## Background
Rehabilitation clinics need a powered gait trainer worn on both legs, a lower limb exoskeleton, for patients who can't yet walk unaided. It moves their hips and knees through each step. The patient leans on parallel bars or crutches, which also help in standing up, and an assistant walks behind. One machine serves many patients a day. A precision machine shop will build 60 a year.

## Goals
- Carry wearers of up to 100 kg, indoors, for 4 hours on a charge.
- Fit hips 300 to 400 mm broad, 380 to 480 mm from hip to knee and 430 to 560 mm from knee to sole.
- Bend the hip 95° forward and 15° back, and the knee 100°, at 100°/s or more. The ankle must give 10° toes-up and 20° toes-down, and a limp foot must not drop.
- Let one therapist refit those body sizes without tools. Supports that touch the limbs may come in sizes; the first set is for a thigh 124 mm and a calf 100 mm across, and a size 40 shoe.
- Hold the wearer's posture when power fails or the assistant presses stop.

## Constraints
- Aim at 25 kg complete.
- At most 620 mm wide over everything when set for 300 mm hips, to pass between parallel bars.
- The wearer keeps their own laced shoes.
- Loads: 600 N under a foot, 470 N from a limb on one support, 400 N on an assistant's handle. The wearer's own leg carries the rest of the weight.
- Carry the clinic's 7 inch tablet (178 x 102 x 8 mm), and give six channels of muscle stimulation.
- The shop has three-axis mills, and no budget for moulds or casting dies.

The designer's answer:

**1. What the legs ask of a drive**

The hardest hold is a straight leg kept level. A 100 kg wearer's leg acts like 6.5 kg at the sole: 6.5 x 9.81 x 0.86 m = 55 N m. The machine's own leg adds about 32, so the hip needs 87 N m at the leg length drawn. At the brief's longest, 1.04 m, the wearer's share is 66 N m, and the hip needs at least 98. Standing up can ask more than 130 N m of each knee, so there the bars must help, as the brief allows. I aim at 85 N m continuous and 130 N m for two seconds, the same at hip and knee, so that all four drives take the same motor, gears and brake.

The foot's 600 N sets the sideways loads, because the frame stands outside the leg.

**2. A drive thin enough for the parallel bars**

With motor and gear on one axis, the gear stack ends 53 mm from the inner face. Motor and brake add 45 mm and the lid 2 mm, which makes 100 mm. I put the motor beside the joint instead, 107 mm up or down the thigh, and join them by a belt. The housing is then 65 mm thick. With the thigh's rail and lever outside it, the coaxial drive would make the machine 625 mm wide at the 300 mm setting, over the limit; this one makes it 555 mm.

- Motor: frameless, 70 x 10 mm, 0.75 N m at 3,500 rpm.
- Belt: 25 to 40 teeth, 1.6 to 1. Rated pull is 0.75 N m / 11.9 mm = 63 N, against a working pull of 170 N.
- Strain wave set, size 25, rated 87 N m. Its flexspline is held and its circular spline turns the output drum, 101 to 1.
- Together: 161.6 to 1. Torque is 0.75 x 161.6 x 0.7 = 85 N m; speed is 3,500 / 161.6 = 21.7 rpm, or 130°/s.
- Output bearing: crossed rollers, 70 x 100 x 13 mm. The foot tips it with 600 N x 0.12 m = 72 N m. On its 85 mm pitch circle that is 2 x 72 / 0.085 = 1.7 kN, or 2.3 kN with the foot's own 600 N, against a rating of 27.7 kN.
- Brake: spring-applied, 1.3 N m on the motor shaft, or 210 N m at the joint before friction.

A steel pin on the drum meets lugs in the outer case 2° beyond the controller's limits.

**3. A thigh that changes length where there is no room**

Two housings, each 184 mm from axis to end, fill 368 mm of the shortest 380 mm thigh. A telescope between them would have 12 mm for 100 mm of travel. So a rail lies on the outside, screwed to the knee housing and sliding in a groove of the hip housing. A latch with two pins indexes it every 5 mm under a cam lever.

The price is a longer lever to the foot. With the shank fully out it is 0.18 m, so the rail carries 108 N m at each step. It is 7075, 36 x 16 mm, hollowed on its inner side. At the section with channel, slot and index holes the stress is about 120 MPa in compression inside and 106 MPa in tension outside, before the holes' local rise.

**4. Shank and ankle**

The shank leans inward by 8° to bring the foot under the body. A channel slides in a 44.45 x 25.4 mm tube, clamped by two levers.

A powered ankle would cost 1.3 kg a side in bought drive pieces alone, far out on the leg. Springs do instead. The toe spring gives 3.9 N/mm x 10.5 mm x 46 mm = 1.9 N m with the foot level; a limp foot with its shoe and insole, about 2.2 kg centred some 60 mm ahead of the ankle, asks about 1.3 N m. The toes-up stop takes 75 N m, or 1,630 N at 46 mm. It stands on an M5 screw (115 MPa), so it doesn't rely on the clamp's friction.

**5. Holding a foot in its own shoe**

A plate under the shoe would need a binding of its own. I take a steel stirrup over the shoe's collar, down beside the heel and forward under an insole, so the laced shoe is the binding. The foot's middle lies 81 mm inside the ankle frame. At the stirrup's row of screws the moment is 600 N x 55 mm = 33 N m, and the net section of 76 mm³ sees about 430 MPa at every step. That is too much for aluminium, so the stirrup is hardened 420 stainless, 4.76 mm thick.

**6. Pelvis, back and handles**

Each hip arm slides on two 22 mm tubes in a carrier and is moved by a folding crank, 2 mm a turn. Two levers then clamp it. The carriers also tilt, 4° in and 3° out, by a captive knob.

The handles stand on the hip arms. With 400 N across the top of its grip, a handle tube sees 42 N m, or 91 MPa. The latching stop button is under the assistant's right thumb and the step button under the left.

A bent sheet frame on the pelvis holds batteries, boards and tablet. The stimulator board sits behind its six sockets, and must carry a patient barrier.

**7. Power, stop circuit and cables**

Two packs of 25.55 V and 5.7 Ah hold 291 Wh, a mean of 73 W over 4 hours. Four open brakes take 28 W of that. Four drives at their rating draw 43 A, shared by two 25 A fuses.

The stop button's two opening contacts, in series, feed the SAFE line. It alone holds the leg relays, enables the bridges and opens the brakes. A cut wire at the button therefore stops the legs too.

Each drive has its own board, fuse and AWG 16 pair. The leg harness crosses the hip on its axis, so it bends there but doesn't stretch. Slack for the thigh's travel lies in a U under the hip cover. A plug pair at each hip lets a leg come off.

**8. Making 60 a year**

- Drive cases, drums, arms, carriers, and the ankles' frames, cheeks and levers: milled from 7075 or 6061 plate. Inside corners suit the cutter, and related bearing seats are bored in one set-up.
- Shafts, hubs, pins and knobs: turned; shaft journals ground.
- Back frame, slide, brackets, stirrups, insoles and cuff shells: laser cut, then bent or rolled where needed.
- Covers, fairings, lid, tablet case and bands: laser-sintered PA12, which needs no mould.
- Straps and corset: cut and sewn. Pads: cut, mostly from foam.
- Bought: motors, reducers, bearings, brakes, encoders, belts, lead screws, batteries, computer, buckles and 22 cam levers.

**9. Assembly and service**

1. Build each gear cartridge in its drum, with a shim picked for the input shaft's end play.
2. Fit motor, lid and brake to the inner case; add cartridge, pulleys, belt, idler and board.
3. Plug in the motor's leads and, at the hip, the leg harness. Close the outer case on its two dowels and plug in the joint's encoder.
4. Build the pelvis with carriers and arms, then add the back unit.
5. Bolt the hip drums to the arms and slide on the knee drives by their rails. Lay the arm and thigh harnesses.
6. Add shanks, ankles and feet, then the shank cuffs.
7. Fit drive covers, buttons and cable shrouds, join the plugs at the hips and test the stop circuit.
8. Fit thigh cuffs, back lid, tablet and textiles.

Once the tablet and its case are off, the back lid comes off by four screws. Cuff shells change by two screws each.

**10. Check against the brief**

- 100 kg wearer: to be tested. The level leg asks 87 N m of a hip rated at 85, and at least 98 at its longest. The two-second peak of 130 N m covers that lift: the 32 N m left would carry 17 kg of machine moved out by 0.19 m, more than its whole leg weighs. A longer hold falls to the brake.
- 4 hours: to be tested with the stronger brakes, within a mean of 73 W.
- Hip breadth: met, 277 to 417 mm between the side pads.
- Hip to knee: met, 370 to 490 mm.
- Knee to sole: met, 409 to 579 mm to the top of the insole's liner.
- Joint travel: met. Hip 108° and 21°, knee 112°, ankle 15° and 25°.
- Speed: met by calculation, 130°/s.
- Limp foot: to be tested.
- Refitting without tools: met, by levers, knobs and cranks. Foot roll, the stop's height and cuff sizes need a key.
- First set of supports: met, 124 and 100 mm inside the liners, with a size 40 insole.
- Holding posture: missed, and the hold itself is still to be tested. The brake acts through the belt, so a broken belt frees that joint and can drop the wearer. Before release for use with a patient, each brake must move to its gear's input shaft, grow to 1.3 x 1.6 = 2.1 N m and close when the belt breaks; what this adds in thickness, weight and current has to be worked out, and the stop button's contacts, rated 2 A, must still carry all four. The model doesn't have this change yet: it still has the 1.3 N m brakes on the motor shafts.
- 25 kg: missed. The estimate is about 29 kg, to be weighed. The bought pieces of four drives alone come to 4 x 1.3 = 5.2 kg, and I see no cheap way to save the 4 kg, so I ask the buyer: is 29 kg, plus what the stronger brakes add, acceptable?
- Width: to be checked with the moved brakes. As modelled it is 555 mm, and about 575 mm with the legs tilted fully out, which leaves 22 mm a side for what they add.
- Own shoes: to be tested. They must leave about 5 mm for the stirrup beside the heel, and 11 mm of height for stirrup, insole and liner.
- Foot, limb and handle loads: to be proof-tested. Before release, two sums are still needed: fatigue at the holes of rail and stirrup, and the grip of the cam levers, whose friction alone holds the shank's length against 600 N and the cuffs' depth against 470 N.
- Many patients a day: not shown; refitting and cleaning are to be timed.
- Tablet and six channels: fitted; stimulation to be tested.
- No moulds or dies: met.

At the narrowest hips, with the legs untilted, the thigh cuffs pass with only about 2 mm between them, so bigger cuffs or inward tilt need wider hips.

design.py (build123d, millimetres) builds the pieces and their assembly, and ends with product, the parts list, where each made piece names the folder of its shop programs. Its other words: bodies: what moves as one, the first standing still; joins: how the copies of a body hold; joints: a tree, each at 0 in the pose drawn; stops: copies that meet at the end of a range; couples: gears, screws, belts and cables; followers: pushed along until they touch; springs: their two ends; order: each copy with the way it comes from, and how far; show: about six seconds of the product at work; stands: false if it is held, hung or bolted down; slings: cloth or cord fast to two bodies; yearly: how many are made in a year; spec: the ratings, loads, sizes and flows of such a product; drives: what moves each axis; tools: tool points with their payload; balances: it walks, flies, swims or balances; harnesses: wires and cables with their ends, holds and runs, cut to length. Part 1 of 5:

FILE: design.py
"""Powered gait-training exoskeleton for both legs: four belt and strain wave drives, sprung ankles, and a frame set by cam levers."""

import functools
import math

from build123d import *


# x forward, y to the wearer's left, z up. Both sides share a piece if its mirror image about its own XZ plane would do as well.
# Loads with a 100 kg wearer: 130 N m at hip and knee, 70 N m sideways in a thigh's housings and up to 108 in its rail, 470 N on a cuff, 115 N m on the back, 400 N on a handle.
# A stirrup takes 600 N with 48 N m of roll, and 75 N m on the toes-up stop; the rest of the weight stands on the wearer's own leg. Bars or crutches help the knees in standing up.
# Screws and set screws in metal go in with medium threadlocker, which also seals those that enter the grease.


def sin(angle):
    return math.sin(math.radians(angle))


def cos(angle):
    return math.cos(math.radians(angle))


def polar(radius, angle, about=(0, 0)):
    return (about[0] + radius * cos(angle), about[1] + radius * sin(angle))


def circle_of(count, diameter, start=0, about=(0, 0)):
    return [polar(diameter / 2, start + 360 * k / count, about) for k in range(count)]


# ---- Skeleton, as set for this wearer, and what each setting can do from there
HIP_WIDTH, WIDTH_RANGE = 350, (-15, 55)  # between the housings: 320 to 460
THIGH, THIGH_RANGE = 425, (-55, 65)  # 370 to 490
KNEE_Z, SHANK_RANGE = 440, (-20, 152)  # 420 to 590 from knee to sole
HIP_Z = KNEE_Z + THIGH
ANKLE_X, ANKLE_Z = -3, 90
TILT_RANGE = (-4, 3)  # inward, outward
HIP_RANGE = (-21, 108)
KNEE_RANGE = (-2, 112)
ANKLE_RANGE = (-25, 15)  # toes down, toes up
ROLL_RANGE = (0, 5)
BACK_RANGE = (0, 100)
THIGH_CUFF_RANGE = (-20, 30)  # with both cuffs right back, the knee still bends fully
CUFF_DEPTH_RANGE, CUFF_SIDE_RANGE = (-10, 30), (-20, 10)

# ---- Screws (ISO 261, ISO 273, ISO 4762, ISO 7380, ISO 10642)
PITCH = {2: 0.4, 2.5: 0.45, 3: 0.5, 4: 0.7, 5: 0.8, 6: 1, 8: 1.25}
CLEAR = {2: 2.4, 2.5: 2.9, 3: 3.4, 4: 4.5, 5: 5.5, 6: 6.6, 8: 9}
CAP_HEAD = {2.5: 4.5, 3: 5.5, 4: 7, 5: 8.5, 6: 10}
BUTTON_HEAD = {2.5: (4.7, 1.4), 3: (5.7, 1.65), 4: (7.6, 2.2), 5: (9.5, 2.75), 6: (10.5, 3.3)}
SUNK_HEAD = 2.24  # times the thread
CAP_KEY = {2.5: 2, 3: 2.5, 4: 3, 5: 4, 6: 5}
FLAT_KEY = {2.5: 1.5, 3: 2, 4: 2.5, 5: 3, 6: 4, 8: 5}
LEAD_IN = 0.4
PRESSED = {3: 2.985, 4: 3.985, 6: 5.98, 8: 7.975, 12: 11.97}  # undersize reamers for m6 dowels

# ---- Drive housing: origin on the joint axis in the inner face, x forward, y along the thigh, z outward
DISC_R, CASE_LEN, CASE_REAR, CASE_T = 68, 184, -44, 65
SPLIT = 30  # where inner and outer case meet
WALL, INNER_FLOOR, HUB_FLOOR, OUTER_FLOOR = 2.5, 2.5, 5.5, 2
RIM_R = 60.2  # floor and rim keep the joint within 0.36 degrees under the full sideways load
CEILING = CASE_T - OUTER_FLOOR
INNER_ROUND, OUTER_ROUND = 15, 20  # the cover's two long edges
INNER_EDGE, OUTER_EDGE = CASE_REAR + INNER_ROUND, CASE_REAR + OUTER_ROUND
COVER_WALL, SEAM = 2, 0.3
COVER_FLARE = [(40, 7), (50, 4), (60, 1.8), (70, 0.5), (80, 0)]  # y, how far the back swells toward the disc
BAND_R, BAND_Z = 65, (13, 49)
SKIRT_GAP, CHEEK_GAP = 0.5, 1  # inside and outside of the band
BRIDGE_R, BRIDGE_ANGLE = 61, 124  # the outer skirt is thicker over the encoder's lead
HEAD_RIB_END, STOP_RIB_R = (-25, 19), 52  # one rib of the outer cheek ends at the read head, the other on the front stop's lug
CASE_SCREWS = [(61, 37), (60, 176), (-19, 137), (-19, 69)]
CASE_DOWELS = [(63.3, 29.5), (60, 168)]  # they line up the two halves and take the joint's torque across the split
COVER_SCREWS = [(-18, 108), (-18, 170)]
PLUG_SCREWS = [(0, 0), (3, 30)]  # cut short, and under no load: they close the sight holes for pulley and belt
FACE_SCREWS = {"hip": [(12, 45)], "knee": [(12, 45), (-15, 45), (-15, -20), (-15, -55)]}  # they close the smaller sight holes
PILLAR, CUFF_PIN = (10, 150), (32, 150)  # cuff lever on a knee, seat belt on a hip
ROD_X, ROD_Z, ROD_D, ROD_SEAT, ROD_BLOCK = 56, 12, 10, 12, 20
CABLE_ANGLE, CLIP_R, CLIP_OFFSET = 58, 52, 11.5  # the leg harness leaves the hip axis this way
CLIP_BORE, CLIP_HEIGHT, GLAND_BORE, PARTING = 6.4, 4.4, 6.8, 117
TIE_MOUNT, TIE_ANGLE, TIE_MOUNT_H = (-9, 154), 225, 3.5
CLIP_SCREW = polar(CLIP_OFFSET, CABLE_ANGLE + 90, polar(CLIP_R, CABLE_ANGLE))
BOARD_Z, BOARD_T = 7, 1.6
DRIVER_X, DRIVER_Y = (-26.5, 46.5), (146, 180.5)
DRIVER_SCREWS = [(-22.5, 176.5), (42.5, 176.5), (10, 161)]
DRIVER_PLUGS = {"J1": (23.5, -12.5), "J2": (23.5, 18.5), "J3": (23.5, 3), "J4": (0, -26.3), "J5": (7, -25.7), "J6": (14, -25.1), "J7": (21, -25.7)}  # in the board's coordinates

# ---- Gear cartridge, on the same z: strain wave cup set size 25 and crossed roller bearing 70 x 100 x 13
ROLLER_BORE, ROLLER_OD, ROLLER_W, ROLLER_Z = 70, 100, 13, 9
ROLLER_TOP = ROLLER_Z + ROLLER_W
SHOULDER_D, SEAL_OD, HUB_Z = 80, 88, 6
SPLINE_OD, SPLINE_W, SPLINE_Z = 85, 10, ROLLER_Z + 21.8
SPLINE_TOP = SPLINE_Z + SPLINE_W
SPLINE_SCREWS = circle_of(12, 75, 15)
CUP_D, CUP_BOSS, CUP_BOSS_T, CUP_BORE = 63, 40, 5.34, 20
CUP_SCREWS, CUP_DOWELS = circle_of(8, 30), [polar(17, a) for a in (-67.5, 67.5)]
SHIM_T = 0.15  # with a friction shim on each face of the hub, the cup's screws hold 400 N m
NIP = 0.03  # hub and drum are faced this much short of the measured rings, so that both rings are clamped
WAVE_BORE, WAVE_TOP = 11, SPLINE_TOP + 5.2
CLAMP_Z = (ROLLER_Z + CUP_BOSS_T, ROLLER_Z + CUP_BOSS_T + 7)
RETAINER_T, RETAINER_SCREWS = 3, circle_of(8, 109, 22.5)
BAND_SCREWS = [RETAINER_SCREWS[k] for k in (1, 3, 4, 6)]
DRUM_LEDGE, DRUM_TOP = 25, 47
LUG_W, LUG_Z, PAD_R = 48, 14, 66
PAD_Z = (LUG_Z + DRUM_TOP) / 2
PAD_SCREWS = [(0, -11), (0, 11)]
TONGUE_R, TONGUE_TOP = 104, 27
TONGUE_SCREWS = [(x, y) for x in (78, 95) for y in (-15, 15)]
TONGUE_POST, POST_H = (86.5, 0), 15
STOP_R, STOP_PIN, STOP_LUG, OVERTRAVEL = 56, 8, 12, 2
KEY_W, KEY_LEN, KEY_Z = 4, 12, 38.5  # DIN 6885
SMALL_BEARING, INPUT_BEARING = (8, 16, 5), (10, 19, 5)  # 688 and 6800
JOURNAL_FIT, WAVE_WASHER = 0.002, 0.6  # j5, which leaves the thin bearings their radial play; room for the motor's preload washer and the input shaft's shims
SMALL_SEAT, INPUT_SEAT = SMALL_BEARING[1] + 0.005, INPUT_BEARING[1] + 0.005  # H6: the outer rings slide in

# ---- Motor and belt: frameless motor 70 x 10, HTD 3M belt of 104 teeth
BELT_PITCH, BELT_W, BELT_Z = 3, 9, 55
BIG_TEETH, SMALL_TEETH, BELT_CENTRES, MOTOR_ANGLE = 40, 25, 107, 84
BIG_R, SMALL_R = (n * BELT_PITCH / (2 * math.pi) for n in (BIG_TEETH, SMALL_TEETH))
BELT_BACK, BELT_LAND = 0.8, 0.38
BELT_LEAN = math.degrees(math.asin((BIG_R - SMALL_R) / BELT_CENTRES))
MOTOR = polar(BELT_CENTRES, MOTOR_ANGLE)
STATOR_OD, STATOR_Z, STACK, WINDING, ROTOR_BORE, MOTOR_CUP_R = 70, 9, 10, 5, 40, 38
MOTOR_BEARING_Z = (3, 27)
LID_TOP, LID_SCREWS = SPLIT + 4, [polar(39.5, a, MOTOR) for a in (-40, 50, 158)]
BRAKE_D, BRAKE_T, BRAKE_SCREWS = 56, 14, circle_of(3, 49)
PULLEY_W, PULLEY_SCREW_Z, FLAT, PULLEY_FLAT = 12.4, 57.5, 0.7, 1.1
IDLER_BEARING, IDLER_POST_H, IDLER_WAY = (12, 18, 4), 15, MOTOR_ANGLE - BELT_LEAN - 90  # two 6701
IDLER = polar(BIG_R + BELT_BACK + IDLER_BEARING[1] / 2, IDLER_WAY + 180, polar(79.5, IDLER_WAY + 90))
IDLER_THROW = 3.2  # half a turn presses the belt in by twice this, and takes up the whole 0.9 of its length's tolerance
IDLER_SCREW = polar(IDLER_THROW, IDLER_WAY, IDLER)
JOINT_HEAD, MOTOR_HEAD = (-31, 0), (MOTOR[0] + 19, MOTOR[1])  # encoder read heads
HEAD_SCREWS, HEAD_T = [(0, -7), (0, 7)], 5
JOINT_HEAD_Z, MOTOR_HEAD_Z, RING_T, CODE_RING = 49, 23, 1.5, (54, 68)
LEAD_ANGLES = (15, 68, 115)  # where encoder, Hall and phase leads leave the motor
REDUCTION = 101  # flexspline held, circular spline driven

# ---- Thigh rail, in the knee housing's coordinates
RAIL_X, RAIL_W, RAIL_T, RAIL_Y = 42, 36, 16, (105, 382)  # its thickness bears the sideways load
RAIL_CHANNEL, RAIL_ROOF = 16, 5  # hollow on the side that is in compression
RAIL_SCREWS = [(RAIL_X, y) for y in (118, 143, 168)]
LATCH_Y, LATCH_T, INDEX_PITCH, INDEX_OFFSET, INDEX_DEPTH = 135, 6, 5, 11, 2  # the latch lies below the hip axis
CAM_R, CAM_THROW, CAM_WASHER, STUD = 8, 1.2, 3, 6
CAM_PIVOT = CAM_WASHER + CAM_R + CAM_THROW
STUD_SLOT = 6.4
TICK, TICK_DEPTH = 1.3, 0.3

# ---- Shank: origin on the knee drum's pad, x forward, y outward, z up the shank
SHANK_LEAN = 8
TUBE_X, TUBE_W, TUBE_T, TUBE_WALL, TUBE_R, TUBE_Z = 1.5, 44.45, 25.4, 3.175, 4, (-242, -8)
SOCKET_T, SOCKET_LEN, SOCKET_SCREW_Z = 35, 36, -24
SLIDE_W, SLIDE_T, SLIDE_TOP, SLIDE_WEB = 37.7, 18.7, -29, 5
SHANK_STUDS, SHANK_NUT_T = (-190, -210), 7.94
COLLAR_Z, CUFF_ROD_AT = (-88, -54), (27, -75)  # the rod's place in y and z
CUFF_ROD_D, CUFF_ROD_BORE, CUFF_ROD_BEND, CUFF_ROD_X, CUFF_ROD_FLAT = 17.462, 17.5, 28, (-82, 32), 7
CUFF_STUD = CUFF_ROD_FLAT + STUD / 2 + 0.1  # a lever's stud lies across the rod's flat, as its key and stop
CUFF_ROD_END, SLIT, SAW_D = 30, 2, 63
EYE_FACE = 13  # from the rod to the face under a lever
PAD_Y = HIP_WIDTH / 2 + PAD_Z
CUFF_ROD_Y = PAD_Y + CUFF_ROD_AT[0] * cos(SHANK_LEAN) + CUFF_ROD_AT[1] * sin(SHANK_LEAN)
CUFF_ROD_Z = KNEE_Z - PAD_R - CUFF_ROD_AT[0] * sin(SHANK_LEAN) + CUFF_ROD_AT[1] * cos(SHANK_LEAN)

# ---- Cuffs, in this wearer's size: shell, pads and straps come off their block by two screws, and a bigger limb takes a bigger set
THIGH_CUFF, THIGH_CUFF_R = (25, 92, KNEE_Z + PILLAR[1]), 70  # the two pass each other at the narrowest hips
SHANK_CUFF, SHANK_CUFF_R = (0, 97, 284), 58
SHELL_T, SHELL_H, CUFF_FLAT, LINER_T = 2.66, 104, 12, 8
SHELL_WINDOWS = [(135, -22, 12, 7), (142, 0, 13, 4.5), (135, 22, 12, 7)]  # angle round the bend, z, half length, half height
WEBBING_T, STRAP_W, STRAP_Z, STRAP_RIVET_X, CUFF_SCREW_Z, CUFF_EAR = 2, 38, 28, 3, 32, 8
ARM_BAR_T, ARM_BAR_W, ARM_BAR_X, ARM_BAR_SCREWS = 7.94, 42, -56, (-14, 14)
PLATE_T, CUFF_NUT_W = 4.76, 17
BUCKLE_HALF, BUCKLE_Z = 24, (-2.6, 6.4)  # from a buckle's middle to its bars, and from them to its faces
LOOP_R, LOOP_LEAD, LOOP_CLOSE = 3, 9, 45  # the webbing's middle line round a bar, its straight run there, and the slope at which it closes again
LOOP_TAIL, LOOP_LEN = LOOP_R * (2 * cos(LOOP_CLOSE) - sin(LOOP_CLOSE)), LOOP_R * (2 * sin(LOOP_CLOSE) + cos(LOOP_CLOSE))

# ---- Ankle: origin on its axis, x forward, y across, z up
ANKLE_TOP, FRAME_T, CHEEK_T, LEVER_T, ANKLE_PIN = 22, 20.3, 4, 18, 12
ANKLE_PIN_FIT = 0.025  # f7, ground, for the composite bushes
LEVER_EYE, LEVER_ROOT_R = 24, 8
SLIDE_END = -(KNEE_Z - PAD_R - ANKLE_Z - ANKLE_TOP) / cos(SHANK_LEAN)
ANKLE_Y = PAD_Y + SLIDE_END * sin(SHANK_LEAN)
SLIDE_SCREWS = (-8.5, 8.5)
BARREL_LEAN, LEVER_ARM, TIP_R, PLUNGER_H = 12, 46, 6, 6
CHANNEL, STOP_BAR, BARREL = (39, 57), (57, 62), (33, 66)  # behind the axis
TOE_SPRING, HEEL_SPRING, SPRING_D = 43, 25, 13.4  # fitted lengths
TOE_WIRE, HEEL_WIRE, ANKLE_KNOB_STEM = 1.6, 1.2, 13
TOE_FREE, HEEL_FREE, TOE_COILS, HEEL_COILS = 53.5, 29, 10.5, 6  # working coils; the toe spring holds 1.9 N m of limp foot level
SPRING_SEAT = TIP_R + PLUNGER_H
PLUNGER_UP, PLUNGER_DOWN = (LEVER_ARM * sin(abs(a)) for a in ANKLE_RANGE)
LEVER_TOP, LEVER_STOP = 2, -15  # the lever's upper edge, and the face that its lower edge meets
STOP_STUD, BARREL_FLOOR, BARREL_END = 46, -40, -48
STOP_SHELF = (-SPRING_SEAT - PLUNGER_DOWN - 6, -SPRING_SEAT - PLUNGER_DOWN)
JACK, JACK_THREAD = 59, (-42, -32)  # the screw on which the stop stands


def barrel(behind, along, toes=0):
    """A point of the ankle's slanted spring housing, or where the foot's angle takes it."""
    return polar(along, 90 - BARREL_LEAN + toes, polar(behind, 180 - BARREL_LEAN + toes))


CHEEK_SCREWS = [(TUBE_X - ANKLE_X, 17.5), (25.7, 8), barrel(47, 62), barrel(58, -45)]
ROLL_Z, ROLL_PIN, ROLL_SCREW_Z, ROLL_LOCK_Z, LUG_END, LUG_HALF = -32, 8, -51, -25.5, -56, 11
BLOCK_HALF, BLOCK_Y, BLOCK_Z, SHELF_Y, SHELF_T = 20, (-15, 17), (-58, -20), -32, 12
STIRRUP_T, STIRRUP_BEND, STIRRUP_END, STIRRUP_SCREWS = 4.76, 8, -16.5, [(x, -26) for x in (-13, 0, 13)]
STIRRUP_SIDE, STIRRUP_TOE = 33, 104  # its upright from the foot's middle, its tongue from the ankle
FOOT_Y, INSOLE_T, SOLE_LINER_T = 88, 3.42, 3
INSOLE_SCREWS = [(-11, -11), (-11, 11), (50, 0), (94, 0)]
INSOLE = [(-60, 0), (-48, 25), (-10, 32), (50, 35), (115, 44), (165, 29), (195, -8), (175, -36), (120, -44), (55, -29), (-10, -32), (-48, -25)]  # shoe size 40

# ---- Pelvis: origin between the hubs, axes as the robot's
ARM_LEN, ARM_RISE = 183, 20
PELVIS_X, PELVIS_Z = polar(ARM_LEN, 180 - ARM_RISE, (0, HIP_Z))
HIP_AT = polar(ARM_LEN, -ARM_RISE)
HUB_R, ARM_T, ARM_Z = 60, 25, 24  # the arm's inner face lies ARM_Z outside the housing's
ARM_Y = HIP_WIDTH / 2 + ARM_Z
GUIDE_D, GUIDE_STOCK, GUIDE_WALL, GUIDE_Z, GUIDE_LEN = 22, 22.225, 3.175, 31, 198
CARRIER_T, CARRIER_Y, TILT_Y, TILT_PIN = 28, (8, ARM_Y + WIDTH_RANGE[0]), 40, 12
GUIDE_FLAT, WIDTH_STUDS = 9.5, (135, 168)
WIDTH_STUD_Z = -GUIDE_Z - GUIDE_FLAT - STUD / 2 - 0.1
CARRIER_SLIT = [(y, 2 - GUIDE_Z - GUIDE_D / 2 - SAW_D / 2) for y in (CARRIER_Y[1] + 35, WIDTH_STUDS[0] - 15)]
TAIL_Y, TILT_STUD, KNOB_Z, KNOB_X, TILT_KNOB_STEM = (40, 62), (52, -87), -72, -6, 44
TILT_WINDOW, TILT_CLIP, TILT_PLAIN = (51, 58), 6.3, 12.5  # the knob's tip pushes one side of this window in the tail, and its clip pulls the other
BEAM_HALF, BEAM_Z, BEAM_CAVITY, BEAM_FRONT, REAR_PLATE_T = 88, (-104, 64), CARRIER_T / 2 + 0.05, 20, 7
REAR_SCREWS = [(-52, 58), (0, 58), (52, 58), (-81, -97), (0, -97), (81, -97)]
FRAME_SCREWS, WEB_SCREWS = [(-30, 58), (30, 58), (0, 20)], [(-72, 16), (72, 16)]
FLANGE_SCREWS = [(-19.5, 58), (-7, 58), (7, 58)]  # the first goes into the pelvis plate; with the frame's screws they take the trunk's moment
LEAD, LEAD_D, LEAD_NUT, LEAD_COLLAR, LEAD_REACH = 2, 10, (16, 20), 4, 90  # trapezoidal thread Tr10x2
CRANK_R, CRANK_Z, CRANK_ANGLE, CRANK_PIN = 32, (46, 56), 20, (-19, 52)
CRANK_SCREW_Z, CRANK_BED = 35, 48.5
FAIRING_ROWS = [(25, 58, 74, 36), (33, 54, 66, 35), (43, 46, 44, 33), (54, 36, 6, 32)]  # z, radius at the hub, how far the nose lies out, its radius
FAIRING_SCREWS = [(-38, -24), (28, 33), (52, -33)]
SHROUD_SCREWS = [polar(y, 90 - ARM_RISE, polar(72, -ARM_RISE)) for y in (-38, 49)]
SHROUD_Z = -ARM_Z - 13.5
HANDLE_FOOT, HANDLE_LEAN, HANDLE_D, HANDLE_WALL, HANDLE_SOCKET, HANDLE_LEN = (-31, 60), 12, 19.05, 2.4, 45, 119
HEAD_D, HEAD_LEN, HEAD_AT, HEAD_TILT, BUTTON_HOLE = 26, 48, 138, 62, 16
HEAD_BORE, HEAD_PANEL, HEAD_PLUG, BUTTON_FLAT = 21.6, 3, 3, 7  # room for the button's nut, and the flat that keys it
GRIP_Z = (6, 106)

# ---- Back unit: the robot's own coordinates
SHEET_T, SHEET_R = 2.28, 2.5
BACK_X, BACK_RIM, BACK_Z = PELVIS_X + BEAM_FRONT, -198, (PELVIS_Z + 50, 1310)  # inside of the frame's base, its open side, foot and roof
BACK_HALF = BEAM_HALF + SHEET_T
LID_ROWS = [(936, 76, 16, 6), (956, 86, 26, 7), (1000, BACK_HALF, 33, 10), (1060, BACK_HALF, 36, 12), (1120, BACK_HALF, 31, 8),
            (1180, BACK_HALF, 24, 4), (1250, BACK_HALF, 17, 3), (1312, BACK_HALF, 11, 3)]  # z, half width, depth, width of the scooped edge
LID_WALL, LID_LUGS = 2, [(-191, 1160), (-191, 1295)]
KEYPAD, STIM_X, STIM_Z = (-184, 1228), -185, [1135 - 20 * k for k in range(6)]
KEYPAD_TAIL = 1195
KEY_SWITCH, CHARGE_SOCKET, GLAND = (-166, 1137), (-185, 1007), (-166, 1003)
BACK_STUD, SLIDE_Z, SLIDE_GAP = (-164, 1287), (1165, 1355), 0.5  # the levers spring the slide's flanges in
SLIDE_FRONT = BACK_X + 2 * SHEET_T + SLIDE_GAP
BATTERY, BATTERY_Z, BATTERY_PAD = (43, 69, 135), 1235, 2  # two rows of seven 18650 cells each, with strips, board and sleeve
CAGE_SCREWS = [(y, z) for y in (-77, 77) for z in (1185, 1260)]
STANDOFF = 8
POWER_BOARD, CONTROL_BOARD, COMPUTER = ((8, 1048), (112, 60)), ((-6, 1114), (84, 60)), ((57, 1116), (30, 65))  # middle in y and z, size
STIM_BOARD, STIM_Y = ((-188, 1091), (30, 132)), -74  # middle in x and z, size
POWER_PLUGS = {"J1": (-10, 25.4), "J2": (10, 25.4), "J3": (50, 8), "J4": (34, 24), "J5": (46, -9), "J6": (-46, -10), "J7": (-31, -20), "J8": (31, -20), "J9": (-34, 24)}
CONTROL_PLUGS, STIM_PLUG = {"J1": (-20, -24), "J2": (24, 24), "J3": (-36, 0), "J4": (35, 0)}, (11, 47)
TABLET_AT, TABLET_TILT, TABLET, TABLET_CASE = (-209, 1344), 14, (178, 102, 8), (184, 108, 12)  # the middle of the case's back
BRACKET_SCREWS, TABLET_SCREWS = [(-176, -22), (-176, 22)], [(-5, -22), (-5, 22)]
PAD, PAD_AT = (220, 125, 34), 1222
CORSET_X, CORSET_HALF, CORSET_R, CORSET_Z, CORSET_T = (BACK_X + SHEET_T, 100), 150, 92, (945, 1098), 4
LUMBAR_T, BELLY_T = 20, 4
BELT_ZS, BELT_START = (972, 1022, 1072), -20
CORSET_BAND_Z, CORSET_BAND_W = 1000, 50
SHOULDER_Y, SHOULDER_W, SHOULDER_T, CHEST_X, ANCHOR_Z = 62, 46, 4, 70, (1300, 1332)
SEAT_X, SEAT_Z, SEAT_R, SEAT_T, SEAT_BUCKLE = -80, HIP_Z - PILLAR[1], 76, 3, 140
SEAT_BEND = (SEAT_X + SEAT_R, HIP_WIDTH / 2 - WEBBING_T - SEAT_T - SEAT_R)
SIDE_BUCKLE, SIDE_SLOPE = (-27, 1120), 33.5
ANCHOR_D, ANCHOR_FLANGE = 10, 1.5  # bushes through corset and seat belt


def corner_holes(board, inset=3.5):
    (u, v), (width, height) = board
    return [(u + a * (width / 2 - inset), v + b * (height / 2 - inset)) for a in (-1, 1) for b in (-1, 1)]


# ======================================================================== sketches and features

SIDE = Plane.XZ  # sketches in x and z; offsets run along -y
FRONT = Plane.YZ  # sketches in y and z; offsets run along +x


def outline(*corners):
    """A polygon; a third number rounds that corner."""
    with BuildSketch() as shape:
        points = [c[:2] for c in corners]
        turning = sum(a[0] * b[1] - a[1] * b[0] for a, b in zip(points, points[1:] + points[:1]))
        Polygon(*(points if turning > 0 else points[::-1]), align=None)
        for x, y, radius in (c for c in corners if len(c) == 3):
            fillet(shape.vertices().sort_by_distance((x, y, 0))[0], radius)
    return shape.sketch


def box(x0, x1, y0, y1, radius=0):
    return outline(*[(x, y, radius) if radius else (x, y) for x, y in ((x0, y0), (x1, y0), (x1, y1), (x0, y1))])


def discs(diameter, *centres):
    with BuildSketch() as shape:
        with Locations(*(centres or [(0, 0)])):
            Circle(diameter / 2)
    return shape.sketch


def oval(half_length, half_height):
    with BuildSketch() as shape:
        Ellipse(half_length, half_height)
    return shape.sketch


def slot(a, b, width):
    with BuildSketch() as shape:
        SlotCenterPoint(((a[0] + b[0]) / 2, (a[1] + b[1]) / 2), b, width)
    return shape.sketch


def blended(sketch, radius):
    """The sketch with the cutter's radius in each of its inside corners."""
    faces = []
    for face in sketch.faces():
        ends = [(edge @ t, edge % t * (1 - 2 * t)) for edge in face.edges() for t in (0, 1)]
        wedges = [(v, sum((way for at, way in ends if (at - v.center()).length < 0.001), Vector())) for v in face.vertices()]
        inside = [v for v, wedge in wedges if wedge.length > 0.1 and not face.is_inside(v.center() + wedge.normalized() * 0.05)]
        faces.append(face.fillet_2d(radius, inside) if inside else face)
    return Sketch(faces)


def strip(thickness, *line):
    """The section of a bent sheet, from its middle line; a third number is that bend's inside radius."""
    points = [Vector(*p[:2]) for p in line]
    ways = [(b - a).normalized() for a, b in zip(points, points[1:])]
    left, right = [], []
    for corner, point, before, after in zip(line, points, ways[:1] + ways, ways + ways[-1:]):
        mitre = Vector(-before.Y - after.Y, before.X + after.X) * (thickness / 2 / (1 + before.dot(after)))
        for side, edge in ((1, left), (-1, right)):
            radius = [r + thickness * (side * before.cross(after).Z < 0) for r in corner[2:]]
            edge.append(((point + mitre * side).X, (point + mitre * side).Y, *radius))
    return outline(*left, *right[::-1])


def pad(sketch, start, end, plane=Plane.XY, mode=Mode.ADD):
    return extrude(plane.offset(start) * sketch, amount=end - start, dir=plane.z_dir, mode=mode)


def pocket(sketch, start, end, plane=Plane.XY):
    return pad(sketch, start, end, plane, Mode.SUBTRACT)


def lathe(*profile, mode=Mode.ADD):
    """Revolves corners (diameter, z) about z."""
    return revolve(Plane.XZ * outline(*[(c[0] / 2, *c[1:]) for c in profile]), Axis.Z, mode=mode)


def bore(centres, mouth, toward, steps, plane=Plane.XY):
    """Cuts holes of the corners (diameter, depth), from the level mouth toward another level."""
    way = 1 if toward > mouth else -1
    with BuildPart() as tool:
        lathe((0, mouth), *[(d, mouth + way * depth) for d, depth in steps], *([(0, mouth + way * steps[-1][1])] if steps[-1][0] else []))
    add([plane * Pos(*c) * tool.part for c in centres], mode=Mode.SUBTRACT)


def drilled(diameter, centres, mouth, end, plane=Plane.XY):
    bore(centres, mouth, end, [(diameter, 0), (diameter, abs(end - mouth))], plane)


def seat(diameter, centres, mouth, end, plane=Plane.XY):
    """A fitting bore with its lead-in."""
    bore(centres, mouth, end, [(diameter + 2 * LEAD_IN, 0), (diameter, LEAD_IN), (diameter, abs(end - mouth))], plane)


def tapped(size, centres, mouth, end, plane=Plane.XY):
    """A blind thread, with three pitches of tap drill below it."""
    depth, core = abs(end - mouth), round(size - PITCH[size], 1 if size > 3 else 2)
    floor = depth + 3 * PITCH[size]
    bore(centres, mouth, end, [(size, 0), (size, depth), (core, depth), (core, floor), (0, floor + 0.3 * core)], plane)


def reamed(diameter, centres, mouth, end, plane=Plane.XY):
    """A blind seat for a dowel, with its drill's hole below it."""
    core, floor = round(diameter) - 0.2, abs(end - mouth) + 2
    seat(diameter, centres, mouth, end, plane)
    bore(centres, mouth, end, [(core, 0), (core, floor), (0, floor + 0.3 * core)], plane)


def blind(diameter, centres, mouth, end, plane=Plane.XY):
    depth = abs(end - mouth)
    bore(centres, mouth, end, [(diameter, 0), (diameter, depth), (0, depth + 0.3 * diameter)], plane)


def countersunk(size, centres, mouth, end, plane=Plane.XY):
    head = SUNK_HEAD * size
    bore(centres, mouth, end, [(head, 0), (CLEAR[size], (head - CLEAR[size]) / 2), (CLEAR[size], abs(end - mouth))], plane)


def counterbored(size, centres, mouth, floor, end, plane=Plane.XY):
    head, depth = CAP_HEAD[size] + 0.6, abs(floor - mouth)
    bore(centres, mouth, end, [(head, 0), (head, depth), (CLEAR[size], depth), (CLEAR[size], abs(end - mouth))], plane)


def other_hand(piece):
    with BuildPart() as twin:
        add(mirror(piece, Plane.XZ, mode=Mode.PRIVATE))
    return twin.part


# ======================================================================== drive housing


def case_plan(rear_edge):
    return blended(discs(2 * DISC_R) + outline((rear_edge, 0), (DISC_R, 0), (DISC_R, CASE_LEN, 3), (rear_edge, CASE_LEN)), 3.5)


def case_walls():
    """Front wall and end wall, with the gusset that takes a screw and a dowel; the case's plan trims their outside."""
    inside, end = DISC_R - WALL, CASE_LEN - WALL
    x, y = CASE_SCREWS[0]
    return outline((x - 5.2, 8), (DISC_R + 6, 8), (DISC_R + 6, CASE_LEN + 2), (CASE_REAR, CASE_LEN + 2), (CASE_REAR, end), (inside, end),
                   (inside, y + 5.5), (x - 5.2, y + 5.5, 5)) - discs(2 * inside)


def skirt_plan():
    return discs(2 * DISC_R + 1) + box(45, DISC_R + 6, -5, CASE_SCREWS[0][1] + 5.5) - discs(2 * (DISC_R - WALL))


@functools.cache
def make_inner_case_a():
    """Right knee and left hip. Ribs and bosses"""
    posts = discs(2 * MOTOR_CUP_R, MOTOR) + discs(10, *CASE_SCREWS[2:]) + discs(9, *LID_SCREWS)
    posts += [slot(CASE_SCREWS[3], polar(33, 231, MOTOR), 10), slot(PILLAR, (PILLAR[0], PILLAR[1] - 10), 11)]
    web = outline((CASE_REAR, 45), (26, 55), (26, 80), (-10, 82), (CASE_REAR, 82))
    walls = case_walls() + box(ROD_X - 8.5, DISC_R - 1, CASE_LEN - ROD_BLOCK, CASE_LEN - 1)
    low = skirt_plan() + discs(2 * DISC_R) + walls + posts + web - discs(2 * RIM_R)
    pin_boss = slot(CUFF_PIN, MOTOR, 11)
    feet = [slot(DRIVER_SCREWS[2], PILLAR, 6),
            outline((CASE_REAR, 173.5), (-19.5, 173.5, 3), (-19.5, 183), (CASE_REAR, 183)), outline((39.5, 173.5, 3), (50, 173.5), (50, 183), (39.5, 183))]
    with BuildPart() as case:
        pad(box(-80, 80, -80, 190), 0, INNER_FLOOR)
        pad(discs(2 * DISC_R - 2), 0, HUB_FLOOR)
        pad(blended(low + feet + pin_boss, 3.5), INNER_FLOOR, BOARD_Z - 1)
        pad(blended(low + feet, 3.5), BOARD_Z - 1, BOARD_Z)
        pad(blended(low, 3.5), BOARD_Z, BAND_Z[0] - SKIRT_GAP)
        pad(blended(walls + posts, 3.5), BAND_Z[0] - SKIRT_GAP, SPLIT)
        pad(case_plan(INNER_EDGE), 0, SPLIT, mode=Mode.INTERSECT)
        pad(discs(SHOULDER_D), HUB_FLOOR, ROLLER_Z)
        seat(ROLLER_BORE, [(0, 0)], ROLLER_Z, HUB_Z)
        countersunk(4, CUP_SCREWS, 0, HUB_Z)
        blind(3.1, CUP_DOWELS, HUB_Z, HUB_Z - 3)
        seat(STATOR_OD + 0.05, [MOTOR], SPLIT, STATOR_Z)  # bond gap
        pocket(discs(STATOR_OD - 3, MOTOR), INNER_FLOOR, STATOR_Z)
        top = MOTOR_BEARING_Z[0] + SMALL_BEARING[2]
        pad(discs(22, MOTOR), INNER_FLOOR, top)
        seat(SMALL_SEAT, [MOTOR], top, MOTOR_BEARING_Z[0] - WAVE_WASHER)
        pocket(discs(13.5, MOTOR), 1.5, top)
        tapped(4, CASE_SCREWS, SPLIT, SPLIT - 7.5)
        reamed(PRESSED[4], CASE_DOWELS, SPLIT, SPLIT - 6)
        tapped(3, LID_SCREWS, SPLIT, SPLIT - 7)
        drilled(3, DRIVER_SCREWS, BOARD_Z, 0)
        drilled(CLEAR[STUD], [PILLAR], SPLIT, 0)
        drilled(PRESSED[STUD], [CUFF_PIN], BOARD_Z, 0)
        drilled(4, [CLIP_SCREW], HUB_FLOOR, 0)
        pocket(slot(polar(64, CABLE_ANGLE), polar(81, CABLE_ANGLE), 11), 0, BAND_Z[0])  # cable way
        seat(ROD_SEAT, [(ROD_X, ROD_Z)], -CASE_LEN, ROD_BLOCK - CASE_LEN + 0.01, SIDE)
    return case.part


def make_inner_case_b():
    return other_hand(make_inner_case_a())


def stop_angles(joint):
    """Where the drum's pin lies at the two ends of the controller's range."""
    return [180 + ARM_RISE + a for a in HIP_RANGE] if joint == "hip" else [270 - a for a in KNEE_RANGE[::-1]]


@functools.cache
def outer_case(joint):
    """The half that shows, with the rail's groove."""
    beyond = OVERTRAVEL + 2 * math.degrees(math.asin((STOP_PIN + STOP_LUG) / 4 / STOP_R))
    first, last = stop_angles(joint)
    lugs = [slot(polar(STOP_R, a), polar(DISC_R, a), STOP_LUG) & discs(2 * DISC_R - 1) for a in (first - beyond, last + beyond)]
    walls = case_walls() + outline((54, 163, 5), (67, 163), (67, 183), (54, 183)) + discs(10, *CASE_SCREWS[2:]) + discs(11, PILLAR)
    bridge = Rot(0, 0, BRIDGE_ANGLE) * box(BRIDGE_R, DISC_R, -DISC_R, DISC_R) & discs(2 * DISC_R - 1)
    ribs = [slot(CASE_SCREWS[3], HEAD_RIB_END, WALL), slot(CASE_SCREWS[0], polar(STOP_RIB_R, last + beyond), WALL)]  # they keep the read head off its ring when a stop is struck or the cheek is leant on
    rim = walls + skirt_plan() + lugs + bridge + ribs
    groove, ridge = (RAIL_X - RAIL_W / 2 - 0.05, RAIL_X + RAIL_W / 2 + 0.05), 24 if joint == "hip" else RAIL_Y[0]
    with BuildPart() as case:
        pad(box(-80, 80, -80, 190), CEILING, CASE_T)
        pad(blended(rim + outline((35, 110, 6), (67, 110), (67, 183), (35, 183)), 3.5), CASE_T - 9, CEILING)
        pad(blended(rim, 3.5), BAND_Z[1] + CHEEK_GAP, CASE_T - 9)
        pad(blended(walls, 3.5), SPLIT, BAND_Z[1] + CHEEK_GAP)
        pad(case_plan(OUTER_EDGE), SPLIT, CASE_T, mode=Mode.INTERSECT)
        pocket(box(-12, 34, 50, 80), SPLIT, CEILING)  # the belt passes here
        pocket(slot((-29, 50), (-31, 66), 8), SPLIT, JOINT_HEAD_Z + 6)  # and the encoder's lead here
        pad(box(JOINT_HEAD[0] - 5, JOINT_HEAD[0] + 5, -11, 11, 3), JOINT_HEAD_Z + HEAD_T, CEILING)
        pad(box(groove[0] - 4, groove[0], ridge, CASE_LEN - 1, 1.5), CASE_T, CASE_T + 3)
        pad(box(groove[1], groove[1] + 4, max(ridge, CASE_SCREWS[0][1] + 8), CASE_SCREWS[1][1] - 8, 1.5), CASE_T, CASE_T + 3)
        if joint == "hip":
            drilled(STUD, [(RAIL_X, LATCH_Y)], CASE_T, CASE_T - 9)
            tapped(STUD, [PILLAR], SPLIT, SPLIT + 12)
        else:
            pad(box(groove[0], groove[1] - 4, 14, 94, 4), CASE_T, CASE_T + 1.5)
            drilled(5, RAIL_SCREWS, CASE_T, CASE_T - 9)
            drilled(CLEAR[STUD], [PILLAR], CASE_T, SPLIT)
        counterbored(4, CASE_SCREWS, CASE_T + 3, SPLIT + 29, SPLIT)
        reamed(4.02, CASE_DOWELS, SPLIT, SPLIT + 7)
        countersunk(3, COVER_SCREWS, CASE_T, CEILING)
        countersunk(2.5, [(JOINT_HEAD[0] + x, y) for x, y in HEAD_SCREWS], CASE_T, JOINT_HEAD_Z + HEAD_T)
        drilled(5, PLUG_SCREWS, CASE_T, CEILING)
        drilled(2.5, FACE_SCREWS[joint], CASE_T, CEILING)
    return case.part


def make_hip_case_left():
    return outer_case("hip")


def make_hip_case_right():
    return other_hand(outer_case("hip"))


def make_knee_case_right():
    return outer_case("knee")


def make_knee_case_left():
    return other_hand(outer_case("knee"))


def cover_section(swell, inset):
    rear, reach = CASE_REAR - swell + inset, 1 + inset
    return outline((INNER_EDGE + reach, inset), (rear, inset, INNER_ROUND - inset), (rear, CASE_T - inset, OUTER_ROUND - inset), (OUTER_EDGE + reach, CASE_T - inset))


@functools.cache
def make_drive_cover_a():
    """The rounded back of a housing, flaring into the disc."""
    with BuildPart() as cover:
        for inset, mode in ((0, Mode.ADD), (COVER_WALL, Mode.SUBTRACT)):
            loft([SIDE.offset(-y) * cover_section(swell, inset) for y, swell in COVER_FLARE], mode=mode)
            pad(cover_section(0, inset), -COVER_FLARE[-1][0], inset - CASE_LEN, SIDE, mode)
        for edge, z0, z1 in ((INNER_EDGE, -1, SPLIT + SEAM), (OUTER_EDGE, SPLIT + SEAM, CASE_T + 1)):
            pocket(blended(discs(2 * (DISC_R + SEAM)) + box(edge - SEAM, 0, 0, CASE_LEN + 1), 3.5), z0, z1)
        for x, y in COVER_SCREWS:  # lugs for heat-set inserts
            pad(outline((-30, y - 5), (x + 5, y - 5, 4), (x + 5, y + 5, 4), (-30, y + 5)), CEILING - 6, CEILING)
        drilled(4, COVER_SCREWS, CEILING, CEILING - 6)
        way_out = outline((-39.5, 8, 3), (-20, 8), (-20, 54), (-34.5, 54, 3), (-34.5, 39, 3), (-39.5, 31, 3))  # for the thigh's cable, too narrow for a finger
        pocket(way_out, 4 - CASE_LEN, -CASE_LEN, SIDE)
    return cover.part


def make_drive_cover_b():
    return other_hand(make_drive_cover_a())


def make_joint_band():
    """The blue band that turns with the drum and closes the gap between the cheeks."""
    with BuildPart() as band:
        outside, inside = 2 * BAND_R, 2 * (BAND_R - COVER_WALL)
        lathe((inside, BAND_Z[0]), (outside, BAND_Z[0]), (outside, BAND_Z[1]), (inside, BAND_Z[1]), (inside, DRUM_LEDGE + 2), (102, DRUM_LEDGE + 2), (102, DRUM_LEDGE), (inside, DRUM_LEDGE))
        pocket(box(0, DISC_R, -LUG_W / 2 - SEAM, LUG_W / 2 + SEAM), *BAND_Z)
        drilled(CLEAR[3], BAND_SCREWS, DRUM_LEDGE + 2, DRUM_LEDGE)
    return band.part


# ======================================================================== gear cartridge


def drum(joint):
    """The joint's output: it holds the outer ring of the roller bearing and the circular spline. Its lug points along x."""
    half = LUG_W / 2
    lug = box(30, 58 if joint == "hip" else PAD_R + 4, -half, half)
    if joint == "hip":
        lug += discs(STOP_PIN + 8, (STOP_R, 0))
    flange = discs(ROLLER_OD + 7) + discs(9, *RETAINER_SCREWS)
    with BuildPart() as part:
        pad(blended(flange, 3.5), ROLLER_Z, DRUM_LEDGE)
        pad(blended(flange + lug, 3.5), LUG_Z, DRUM_LEDGE)
        pad(blended(discs(SPLINE_OD + 8) + lug, 6), LUG_Z, DRUM_TOP)
        pad(discs(CODE_RING[0] - 0.05), DRUM_TOP, DRUM_TOP + 1)  # centres the encoder's ring
        pad(discs(30), DRUM_TOP, DRUM_TOP + 6.3)
        if joint == "hip":
            pad(outline((50, -half), (TONGUE_R, -half, 6), (TONGUE_R, half, 6), (50, half)), LUG_Z, TONGUE_TOP)
            countersunk(6, TONGUE_SCREWS, LUG_Z, TONGUE_TOP)
            drilled(4, [TONGUE_POST], LUG_Z, TONGUE_TOP)
            for side in (-1, 1):
                pocket(box(47, 55, side * 10, side * (half - 3), 3.5), DRUM_LEDGE, DRUM_TOP)
        else:
            face = Plane((PAD_R, 0, PAD_Z), x_dir=(sin(SHANK_LEAN), 0, cos(SHANK_LEAN)), z_dir=(cos(SHANK_LEAN), 0, -sin(SHANK_LEAN)))
            pocket(box(-25, 25, -30, 30), 0, 10, face)
            tapped(8, PAD_SCREWS, 0, -14, face)
        seat(ROLLER_OD, [(0, 0)], ROLLER_Z, ROLLER_TOP - NIP)
        pocket(discs(SPLINE_OD + 2), ROLLER_TOP - NIP, SPLINE_Z)
        seat(SPLINE_OD, [(0, 0)], SPLINE_Z, SPLINE_TOP)
        pocket(discs(CUP_D + 3), SPLINE_TOP, DRUM_TOP - 3)
        pocket(discs(26.5), SPLINE_TOP, DRUM_TOP)
        seat(INPUT_SEAT, [(0, 0)], DRUM_TOP, DRUM_TOP + INPUT_BEARING[2])
        pocket(discs(16.5), DRUM_TOP, DRUM_TOP + 7)
        drilled(4, SPLINE_SCREWS, SPLINE_TOP, DRUM_TOP)
        drilled(3, BAND_SCREWS, ROLLER_Z, DRUM_LEDGE)
        tapped(3, [p for p in RETAINER_SCREWS if p not in BAND_SCREWS], ROLLER_Z, ROLLER_Z + 8)
        reamed(PRESSED[STOP_PIN], [(STOP_R, 0)], DRUM_TOP, DRUM_TOP - 20)
    return part.part


def make_hip_drum():
    return drum("hip")


def make_knee_drum():
    return drum("knee")


def make_bearing_hub():
    """Stands round the flexspline's cup; its flange clamps the roller bearing's inner ring on the case."""
    foot, floor, flange = HUB_Z + SHIM_T, ROLLER_Z - SHIM_T, ROLLER_TOP - NIP
    with BuildPart() as hub:
        lathe((CUP_BORE, foot), (ROLLER_BORE - 1, foot), (ROLLER_BORE, foot + 0.5), (ROLLER_BORE, flange), (78, flange), (78, ROLLER_TOP + 3),
              (CUP_D + 2, ROLLER_TOP + 3), (CUP_D + 2, floor + 1.5), (CUP_D - 1, floor), (CUP_BORE, floor))
        drilled(CLEAR[4], CUP_SCREWS, floor, foot)
        drilled(3.1, CUP_DOWELS, floor, foot)
    return hub.part


def make_bearing_retainer():
    low = ROLLER_Z - RETAINER_T
    with BuildPart() as ring:
        pad(blended(discs(ROLLER_OD + 7) + discs(10, *RETAINER_SCREWS), 3.5), low, ROLLER_Z)
        seat(SEAL_OD, [(0, 0)], low, ROLLER_Z)
        countersunk(3, RETAINER_SCREWS, low, ROLLER_Z)
    return ring.part


def make_spline_clamp():
    """The nut of the flexspline's screws, its pilot, and the seat of the input shaft's inner bearing. Its two dowels clock the whole stack to the case."""
    low, top = CLAMP_Z
    outside, width = SMALL_SEAT, SMALL_BEARING[2] + WAVE_WASHER
    with BuildPart() as clamp:
        lathe((13.5, HUB_Z + 0.5), (CUP_BORE - 1, HUB_Z + 0.5), (CUP_BORE - 0.02, HUB_Z + 1), (CUP_BORE - 0.02, low), (CUP_BOSS - 1, low), (CUP_BOSS, low + 0.5),
              (CUP_BOSS, top), (outside + 0.8, top), (outside, top - LEAD_IN), (outside, top - width), (13.5, top - width))
        drilled(4, CUP_SCREWS, top, low)
        drilled(PRESSED[3], CUP_DOWELS, top, low)
    return clamp.part


def make_input_shaft():
    start, end, small, large = CLAMP_Z[1] - 5.5, BELT_Z + PULLEY_W / 2, SMALL_BEARING[0] + JOURNAL_FIT, INPUT_BEARING[0] + JOURNAL_FIT
    with BuildPart() as shaft:
        lathe((0, start), (small - 1, start), (small, start + 0.5), (small, CLAMP_Z[1]), (10, CLAMP_Z[1]), (10, 23), (14, 25), (14, SPLINE_Z), (WAVE_BORE, SPLINE_Z),
              (WAVE_BORE, WAVE_TOP - 0.8), (large, WAVE_TOP - 0.3), (large, end - 0.5), (large - 1, end), (0, end))
        pocket(slot((0, KEY_Z - (KEY_LEN - KEY_W) / 2), (0, KEY_Z + (KEY_LEN - KEY_W) / 2), KEY_W), WAVE_BORE / 2 - 2.5, 8, FRONT)
        pocket(box(-6, 6, BELT_Z - 1, end), large / 2 - PULLEY_FLAT, 8, FRONT)
    return shaft.part


def make_input_spacer():
    with BuildPart() as spacer:
        lathe((10.1, WAVE_TOP), (12.6, WAVE_TOP), (12.6, DRUM_TOP), (10.1, DRUM_TOP))
    return spacer.part


# ======================================================================== motor


def make_motor_shaft():
    low, high = MOTOR_BEARING_Z
    small, end, shoulder = SMALL_BEARING[0] + JOURNAL_FIT, BELT_Z + PULLEY_W / 2, low + SMALL_BEARING[2]
    with BuildPart() as shaft:
        lathe((0, low), (small - 1, low), (small, low + 0.5), (small, shoulder), (9.6, shoulder), (10.03, shoulder + 0.6), (10.03, high), (small, high),
              (small, end - 0.5), (small - 1, end), (0, end))
        pocket(box(-6, 6, LID_TOP - 0.5, end), small / 2 - FLAT, 8, FRONT)  # drives the brake's disc
        pocket(box(-6, 6, end - PULLEY_W, end), small / 2 - PULLEY_FLAT, 8, FRONT)  # drives the pulley, which stops on the step
    return shaft.part


def make_rotor_hub():
    low, top = STATOR_Z, STATOR_Z + STACK + 2
    with BuildPart() as hub:
        lathe((10, low), (ROTOR_BORE - 1, low), (ROTOR_BORE - 0.04, low + 0.5), (ROTOR_BORE - 0.04, top), (43, top), (43, top + 1), (38.1, top + 1), (38.1, top), (10.8, top), (10, top - LEAD_IN))
        drilled(8, circle_of(6, 26), top, low)
    return hub.part


def make_motor_lid_a():
    outside, width = SMALL_SEAT, SMALL_BEARING[2]
    with BuildPart() as lid:
        pad(blended(discs(2 * MOTOR_CUP_R - 2, MOTOR) + discs(9, *LID_SCREWS), 3.5), SPLIT, LID_TOP)
        pad(discs(STATOR_OD + 0.02, MOTOR) - slot(IDLER_SCREW, polar(8, 225, IDLER_SCREW), 8), MOTOR_HEAD_Z + HEAD_T, SPLIT)  # pilot
        pad(discs(21, MOTOR), MOTOR_BEARING_Z[1], SPLIT)
        seat(outside, [MOTOR], MOTOR_BEARING_Z[1], MOTOR_BEARING_Z[1] + width)
        pocket(discs(13.5, MOTOR), SPLIT, LID_TOP)
        for angle in LEAD_ANGLES:  # ways out for the leads
            pocket(slot(polar(32, angle, MOTOR), polar(45, angle, MOTOR), 9), MOTOR_HEAD_Z, LID_TOP)
        drilled(CLEAR[3], LID_SCREWS, LID_TOP, SPLIT)
        drilled(2.5, [(MOTOR[0] + x, MOTOR[1] + y) for x, y in BRAKE_SCREWS], LID_TOP, MOTOR_HEAD_Z)
        drilled(3, [IDLER_SCREW], LID_TOP, MOTOR_HEAD_Z)
        countersunk(2.5, [(MOTOR_HEAD[0] + x, MOTOR_HEAD[1] + y) for x, y in HEAD_SCREWS], LID_TOP, MOTOR_HEAD_Z)
    return lid.part


def make_motor_lid_b():
    return other_hand(make_motor_lid_a())


def make_idler_eccentric():
    """A pin in the small hole turns it about its screw, and so tightens the belt."""
    foot, low, top, journal = LID_TOP + IDLER_POST_H, BELT_Z - IDLER_BEARING[2], BELT_Z + IDLER_BEARING[2], IDLER_BEARING[0] - 0.03
    with BuildPart() as eccentric:
        lathe((0, foot), (13.6, foot), (13.6, low), (journal, low), (journal, top - 0.3), (journal - 0.6, top), (0, top))
        drilled(3.2, [(IDLER_THROW, 0)], top, foot)
        drilled(2.5, [(-IDLER_THROW, 0)], top, foot)
    return eccentric.part


def driver_plan():
    (x0, x1), (y0, y1), notch = DRIVER_X, DRIVER_Y, PILLAR[0]
    return [(x0, y0), (notch - 8, y0), (notch - 6.5, y0 + 2), (notch - 6.5, 154), (notch - 4, 156.5), (notch + 4, 156.5), (notch + 6.5, 154), (notch + 6.5, y0 + 2), (notch + 8, y0), (x1, y0), (x1, y1), (x0, y1)]


def on_driver(point):
    """A point of the housing in the driver board's own coordinates, in which it is symmetric."""
    return (point[1] - PILLAR[1], PILLAR[0] - point[0])


def make_driver_board():
    with BuildPart() as board:
        pad(outline(*map(on_driver, driver_plan())), 0, BOARD_T)
        drilled(3.2, [on_driver(p) for p in DRIVER_SCREWS], BOARD_T, 0)
    return board.part


# ======================================================================== thigh


def index_places():
    return range(THIGH - LATCH_Y + THIGH_RANGE[0], THIGH - LATCH_Y + THIGH_RANGE[1] + 1, INDEX_PITCH)

def make_thigh_rail():
    """Lies along x, measured from the knee axis."""
    places, half = index_places(), RAIL_W / 2
    with BuildPart() as rail:
        pad(box(*RAIL_Y, -half, half, 6), 0, RAIL_T)
        pocket(slot((places[0] + 0.2, 0), (places[-1] - 0.2, 0), STUD_SLOT), 0, RAIL_T)
        pocket(slot((CASE_LEN + RAIL_CHANNEL / 2, 0), (RAIL_Y[1] - RAIL_CHANNEL / 2 - 4, 0), RAIL_CHANNEL), 0, RAIL_T - RAIL_ROOF)
        blind(3.1, [(x, y) for x in places for y in (-INDEX_OFFSET, INDEX_OFFSET)], RAIL_T, RAIL_T - INDEX_DEPTH - 0.2)
        countersunk(5, [(y, 0) for _, y in RAIL_SCREWS], RAIL_T, 0)
        for side in (-1, 1):  # where the moment dies away
            pocket(slot((RAIL_Y[0] + 9, side * 10), (CASE_LEN - 10, side * 10), 10), 0, RAIL_T - 4)
        pocket(Sketch() + [slot((x, side * (half - 3)), (x, side * (half + 1)), TICK) for x in places[::2] for side in (-1, 1)], RAIL_T - TICK_DEPTH, RAIL_T)  # scale
    return rail.part


def make_rail_latch():
    with BuildPart() as latch:
        pad(box(-16, 16, -22, 22), 0, LATCH_T)
        chamfer(latch.edges().filter_by(Axis.Z), 8)
        drilled(STUD_SLOT, [(0, 0)], LATCH_T, 0)
        drilled(PRESSED[3], [(0, -INDEX_OFFSET), (0, INDEX_OFFSET)], LATCH_T, 0)
    return latch.part


def make_guide_rod():
    length = THIGH + THIGH_RANGE[0] - CASE_LEN - 46
    with BuildPart() as rod:
        lathe((0, -ROD_BLOCK), (ROD_SEAT - 0.6, -ROD_BLOCK), (ROD_SEAT + 0.03, 1 - ROD_BLOCK), (ROD_SEAT + 0.03, 0), (ROD_D - 0.05, 1), (ROD_D - 0.05, length - 1), (ROD_D - 2, length), (0, length))
    return rod.part


# ======================================================================== shank


def tube_plan(play=0.0):
    """The shank tube's outside, seen along it: x outward, y along the robot."""
    return box(-TUBE_T / 2 - play, TUBE_T / 2 + play, -TUBE_W / 2 - play, TUBE_W / 2 + play, TUBE_R + play)


def make_shank_socket():
    with BuildPart() as socket:
        pad(box(-LUG_W / 2, 32, -SOCKET_T / 2, SOCKET_T / 2, 3), -SOCKET_LEN, 0)
        pocket(Pos(TUBE_X, 0) * Rot(0, 0, 90) * tube_plan(0.08), -SOCKET_LEN, TUBE_Z[1])
        countersunk(8, [(y, x) for x, y in PAD_SCREWS], TUBE_Z[1], 0)
        drilled(CLEAR[5], [(TUBE_X, SOCKET_SCREW_Z)], -SOCKET_T / 2, SOCKET_T / 2, SIDE)
    return socket.part


def make_shank_tube():
    with BuildPart() as tube:
        pad(tube_plan() - tube_plan(-TUBE_WALL), *TUBE_Z)
        drilled(5, [(0, SOCKET_SCREW_Z)], -TUBE_T / 2, TUBE_T / 2, FRONT)
        drilled(5, [(0, sum(COLLAR_Z) / 2)], -TUBE_T / 2, 0, FRONT)
        drilled(STUD_SLOT, [(0, z) for z in SHANK_STUDS], TUBE_T / 2, 0, FRONT)
    return tube.part


def make_shank_slide():
    """A channel, open toward the leg, whose end is level when the shank leans. Its inside"""
    end = Plane((0, 0, SLIDE_END), x_dir=(cos(SHANK_LEAN), 0, sin(SHANK_LEAN)), z_dir=(sin(SHANK_LEAN), 0, -cos(SHANK_LEAN)))
    top, bottom = SHANK_STUDS[0] + SHANK_RANGE[1], SHANK_STUDS[1] + SHANK_RANGE[0]
    with BuildPart() as slide:
        pad(box(-SLIDE_T / 2, SLIDE_T / 2, -SLIDE_W / 2, SLIDE_W / 2), SLIDE_END - 3, SLIDE_TOP)
        chamfer(slide.edges().filter_by(Axis.Z), 1)
        pocket(box(-20, 20, -25, 25), 0, 10, end)
        pocket(box(-14, 14, bottom - 12, SLIDE_TOP + 10, 6), SLIDE_T / 2 - SLIDE_WEB, -SLIDE_T / 2, FRONT)
        pocket(slot((0, top - 0.2), (0, bottom + 0.2), STUD_SLOT), SLIDE_T / 2, 0, FRONT)
        pocket(slot((0, top - 12), (0, SLIDE_TOP + 5), 10), SLIDE_T / 2, SLIDE_T / 2 - 1, FRONT)  # clears the tip of the socket's screw
        tapped(6, [(0, y) for y in SLIDE_SCREWS], 0, -13, end)
        ticks = [slot((side * 10, TUBE_Z[0] + z), (side * 15, TUBE_Z[0] + z), TICK) for z in range(SHANK_RANGE[0] + 10, SHANK_RANGE[1], 10) for side in (-1, 1)]
        pocket(Sketch() + ticks, SLIDE_T / 2, SLIDE_T / 2 - TICK_DEPTH, FRONT)  # scale, read at the tube's end
    return slide.part


def make_shank_nut():
    with BuildPart() as nut:
        pad(box(SHANK_STUDS[1] - 9, SHANK_STUDS[0] + 9, -13.5, 13.5, 6), 0, SHANK_NUT_T)
        drilled(STUD, [(z, 0) for z in SHANK_STUDS], SHANK_NUT_T, 0)
    return nut.part


def make_rod_collar():
    """Bonded round the shank tube; its slit eye stands upright and clamps the cuff rod."""
    eye = Plane((CUFF_ROD_AT[0], 0, CUFF_ROD_AT[1]), x_dir=(cos(SHANK_LEAN), 0, sin(SHANK_LEAN)), z_dir=(0, -1, 0))
    across = Plane(eye.origin, x_dir=(0, 1, 0), z_dir=eye.x_dir)
    half = TUBE_W / 2 + 3
    with BuildPart() as collar:
        pad(outline((-TUBE_T / 2 - 3, -half, 6), (45, -half), (45, half), (-TUBE_T / 2 - 3, half, 6)), *COLLAR_Z)
        pocket(tube_plan(0.08), *COLLAR_Z)
        pocket(box(EYE_FACE, 30, -30, 30), -half, half, eye)
        pocket(box(-SLIT / 2, SLIT / 2, 0, 30), -half, half, eye)
        drilled(CUFF_ROD_BORE, [(0, 0)], half, -half, eye)
        drilled(STUD_SLOT, [(0, CUFF_STUD)], EYE_FACE, 0, across)
        drilled(STUD, [(0, CUFF_STUD)], 0, -15, across)
        drilled(CLEAR[5], [(0, sum(COLLAR_Z) / 2)], -TUBE_T / 2 - 3, 0, FRONT)
    return collar.part


def make_cuff_rod():
    """Origin on the collar's eye; the far leg runs along -y."""
    rear, front = CUFF_ROD_X
    block = SHANK_CUFF[1] - CUFF_ROD_Y
    with BuildPart() as rod:
        with BuildLine() as path:
            FilletPolyline((front, 0), (rear, 0), (rear, block - CUFF_ROD_END), radius=CUFF_ROD_BEND)
        with BuildSketch(FRONT.offset(front)):
            Circle(CUFF_ROD_D / 2)
        sweep(path=path.line)
        flats = box(TUBE_X - CUFF_DEPTH_RANGE[1] - 3, TUBE_X - CUFF_DEPTH_RANGE[0] + 3, -10, 10) + box(rear - 10, rear + 10, block + CUFF_SIDE_RANGE[0] - 3, block + CUFF_SIDE_RANGE[1] + 3)
        for side in (-1, 1):
            pocket(flats, side * CUFF_ROD_FLAT, side * 10)
    return rod.part


def cuff_ears(middle):
    return box(-CUFF_FLAT, CUFF_FLAT, middle - CUFF_SCREW_Z - 7, middle + CUFF_SCREW_Z + 7, 8)
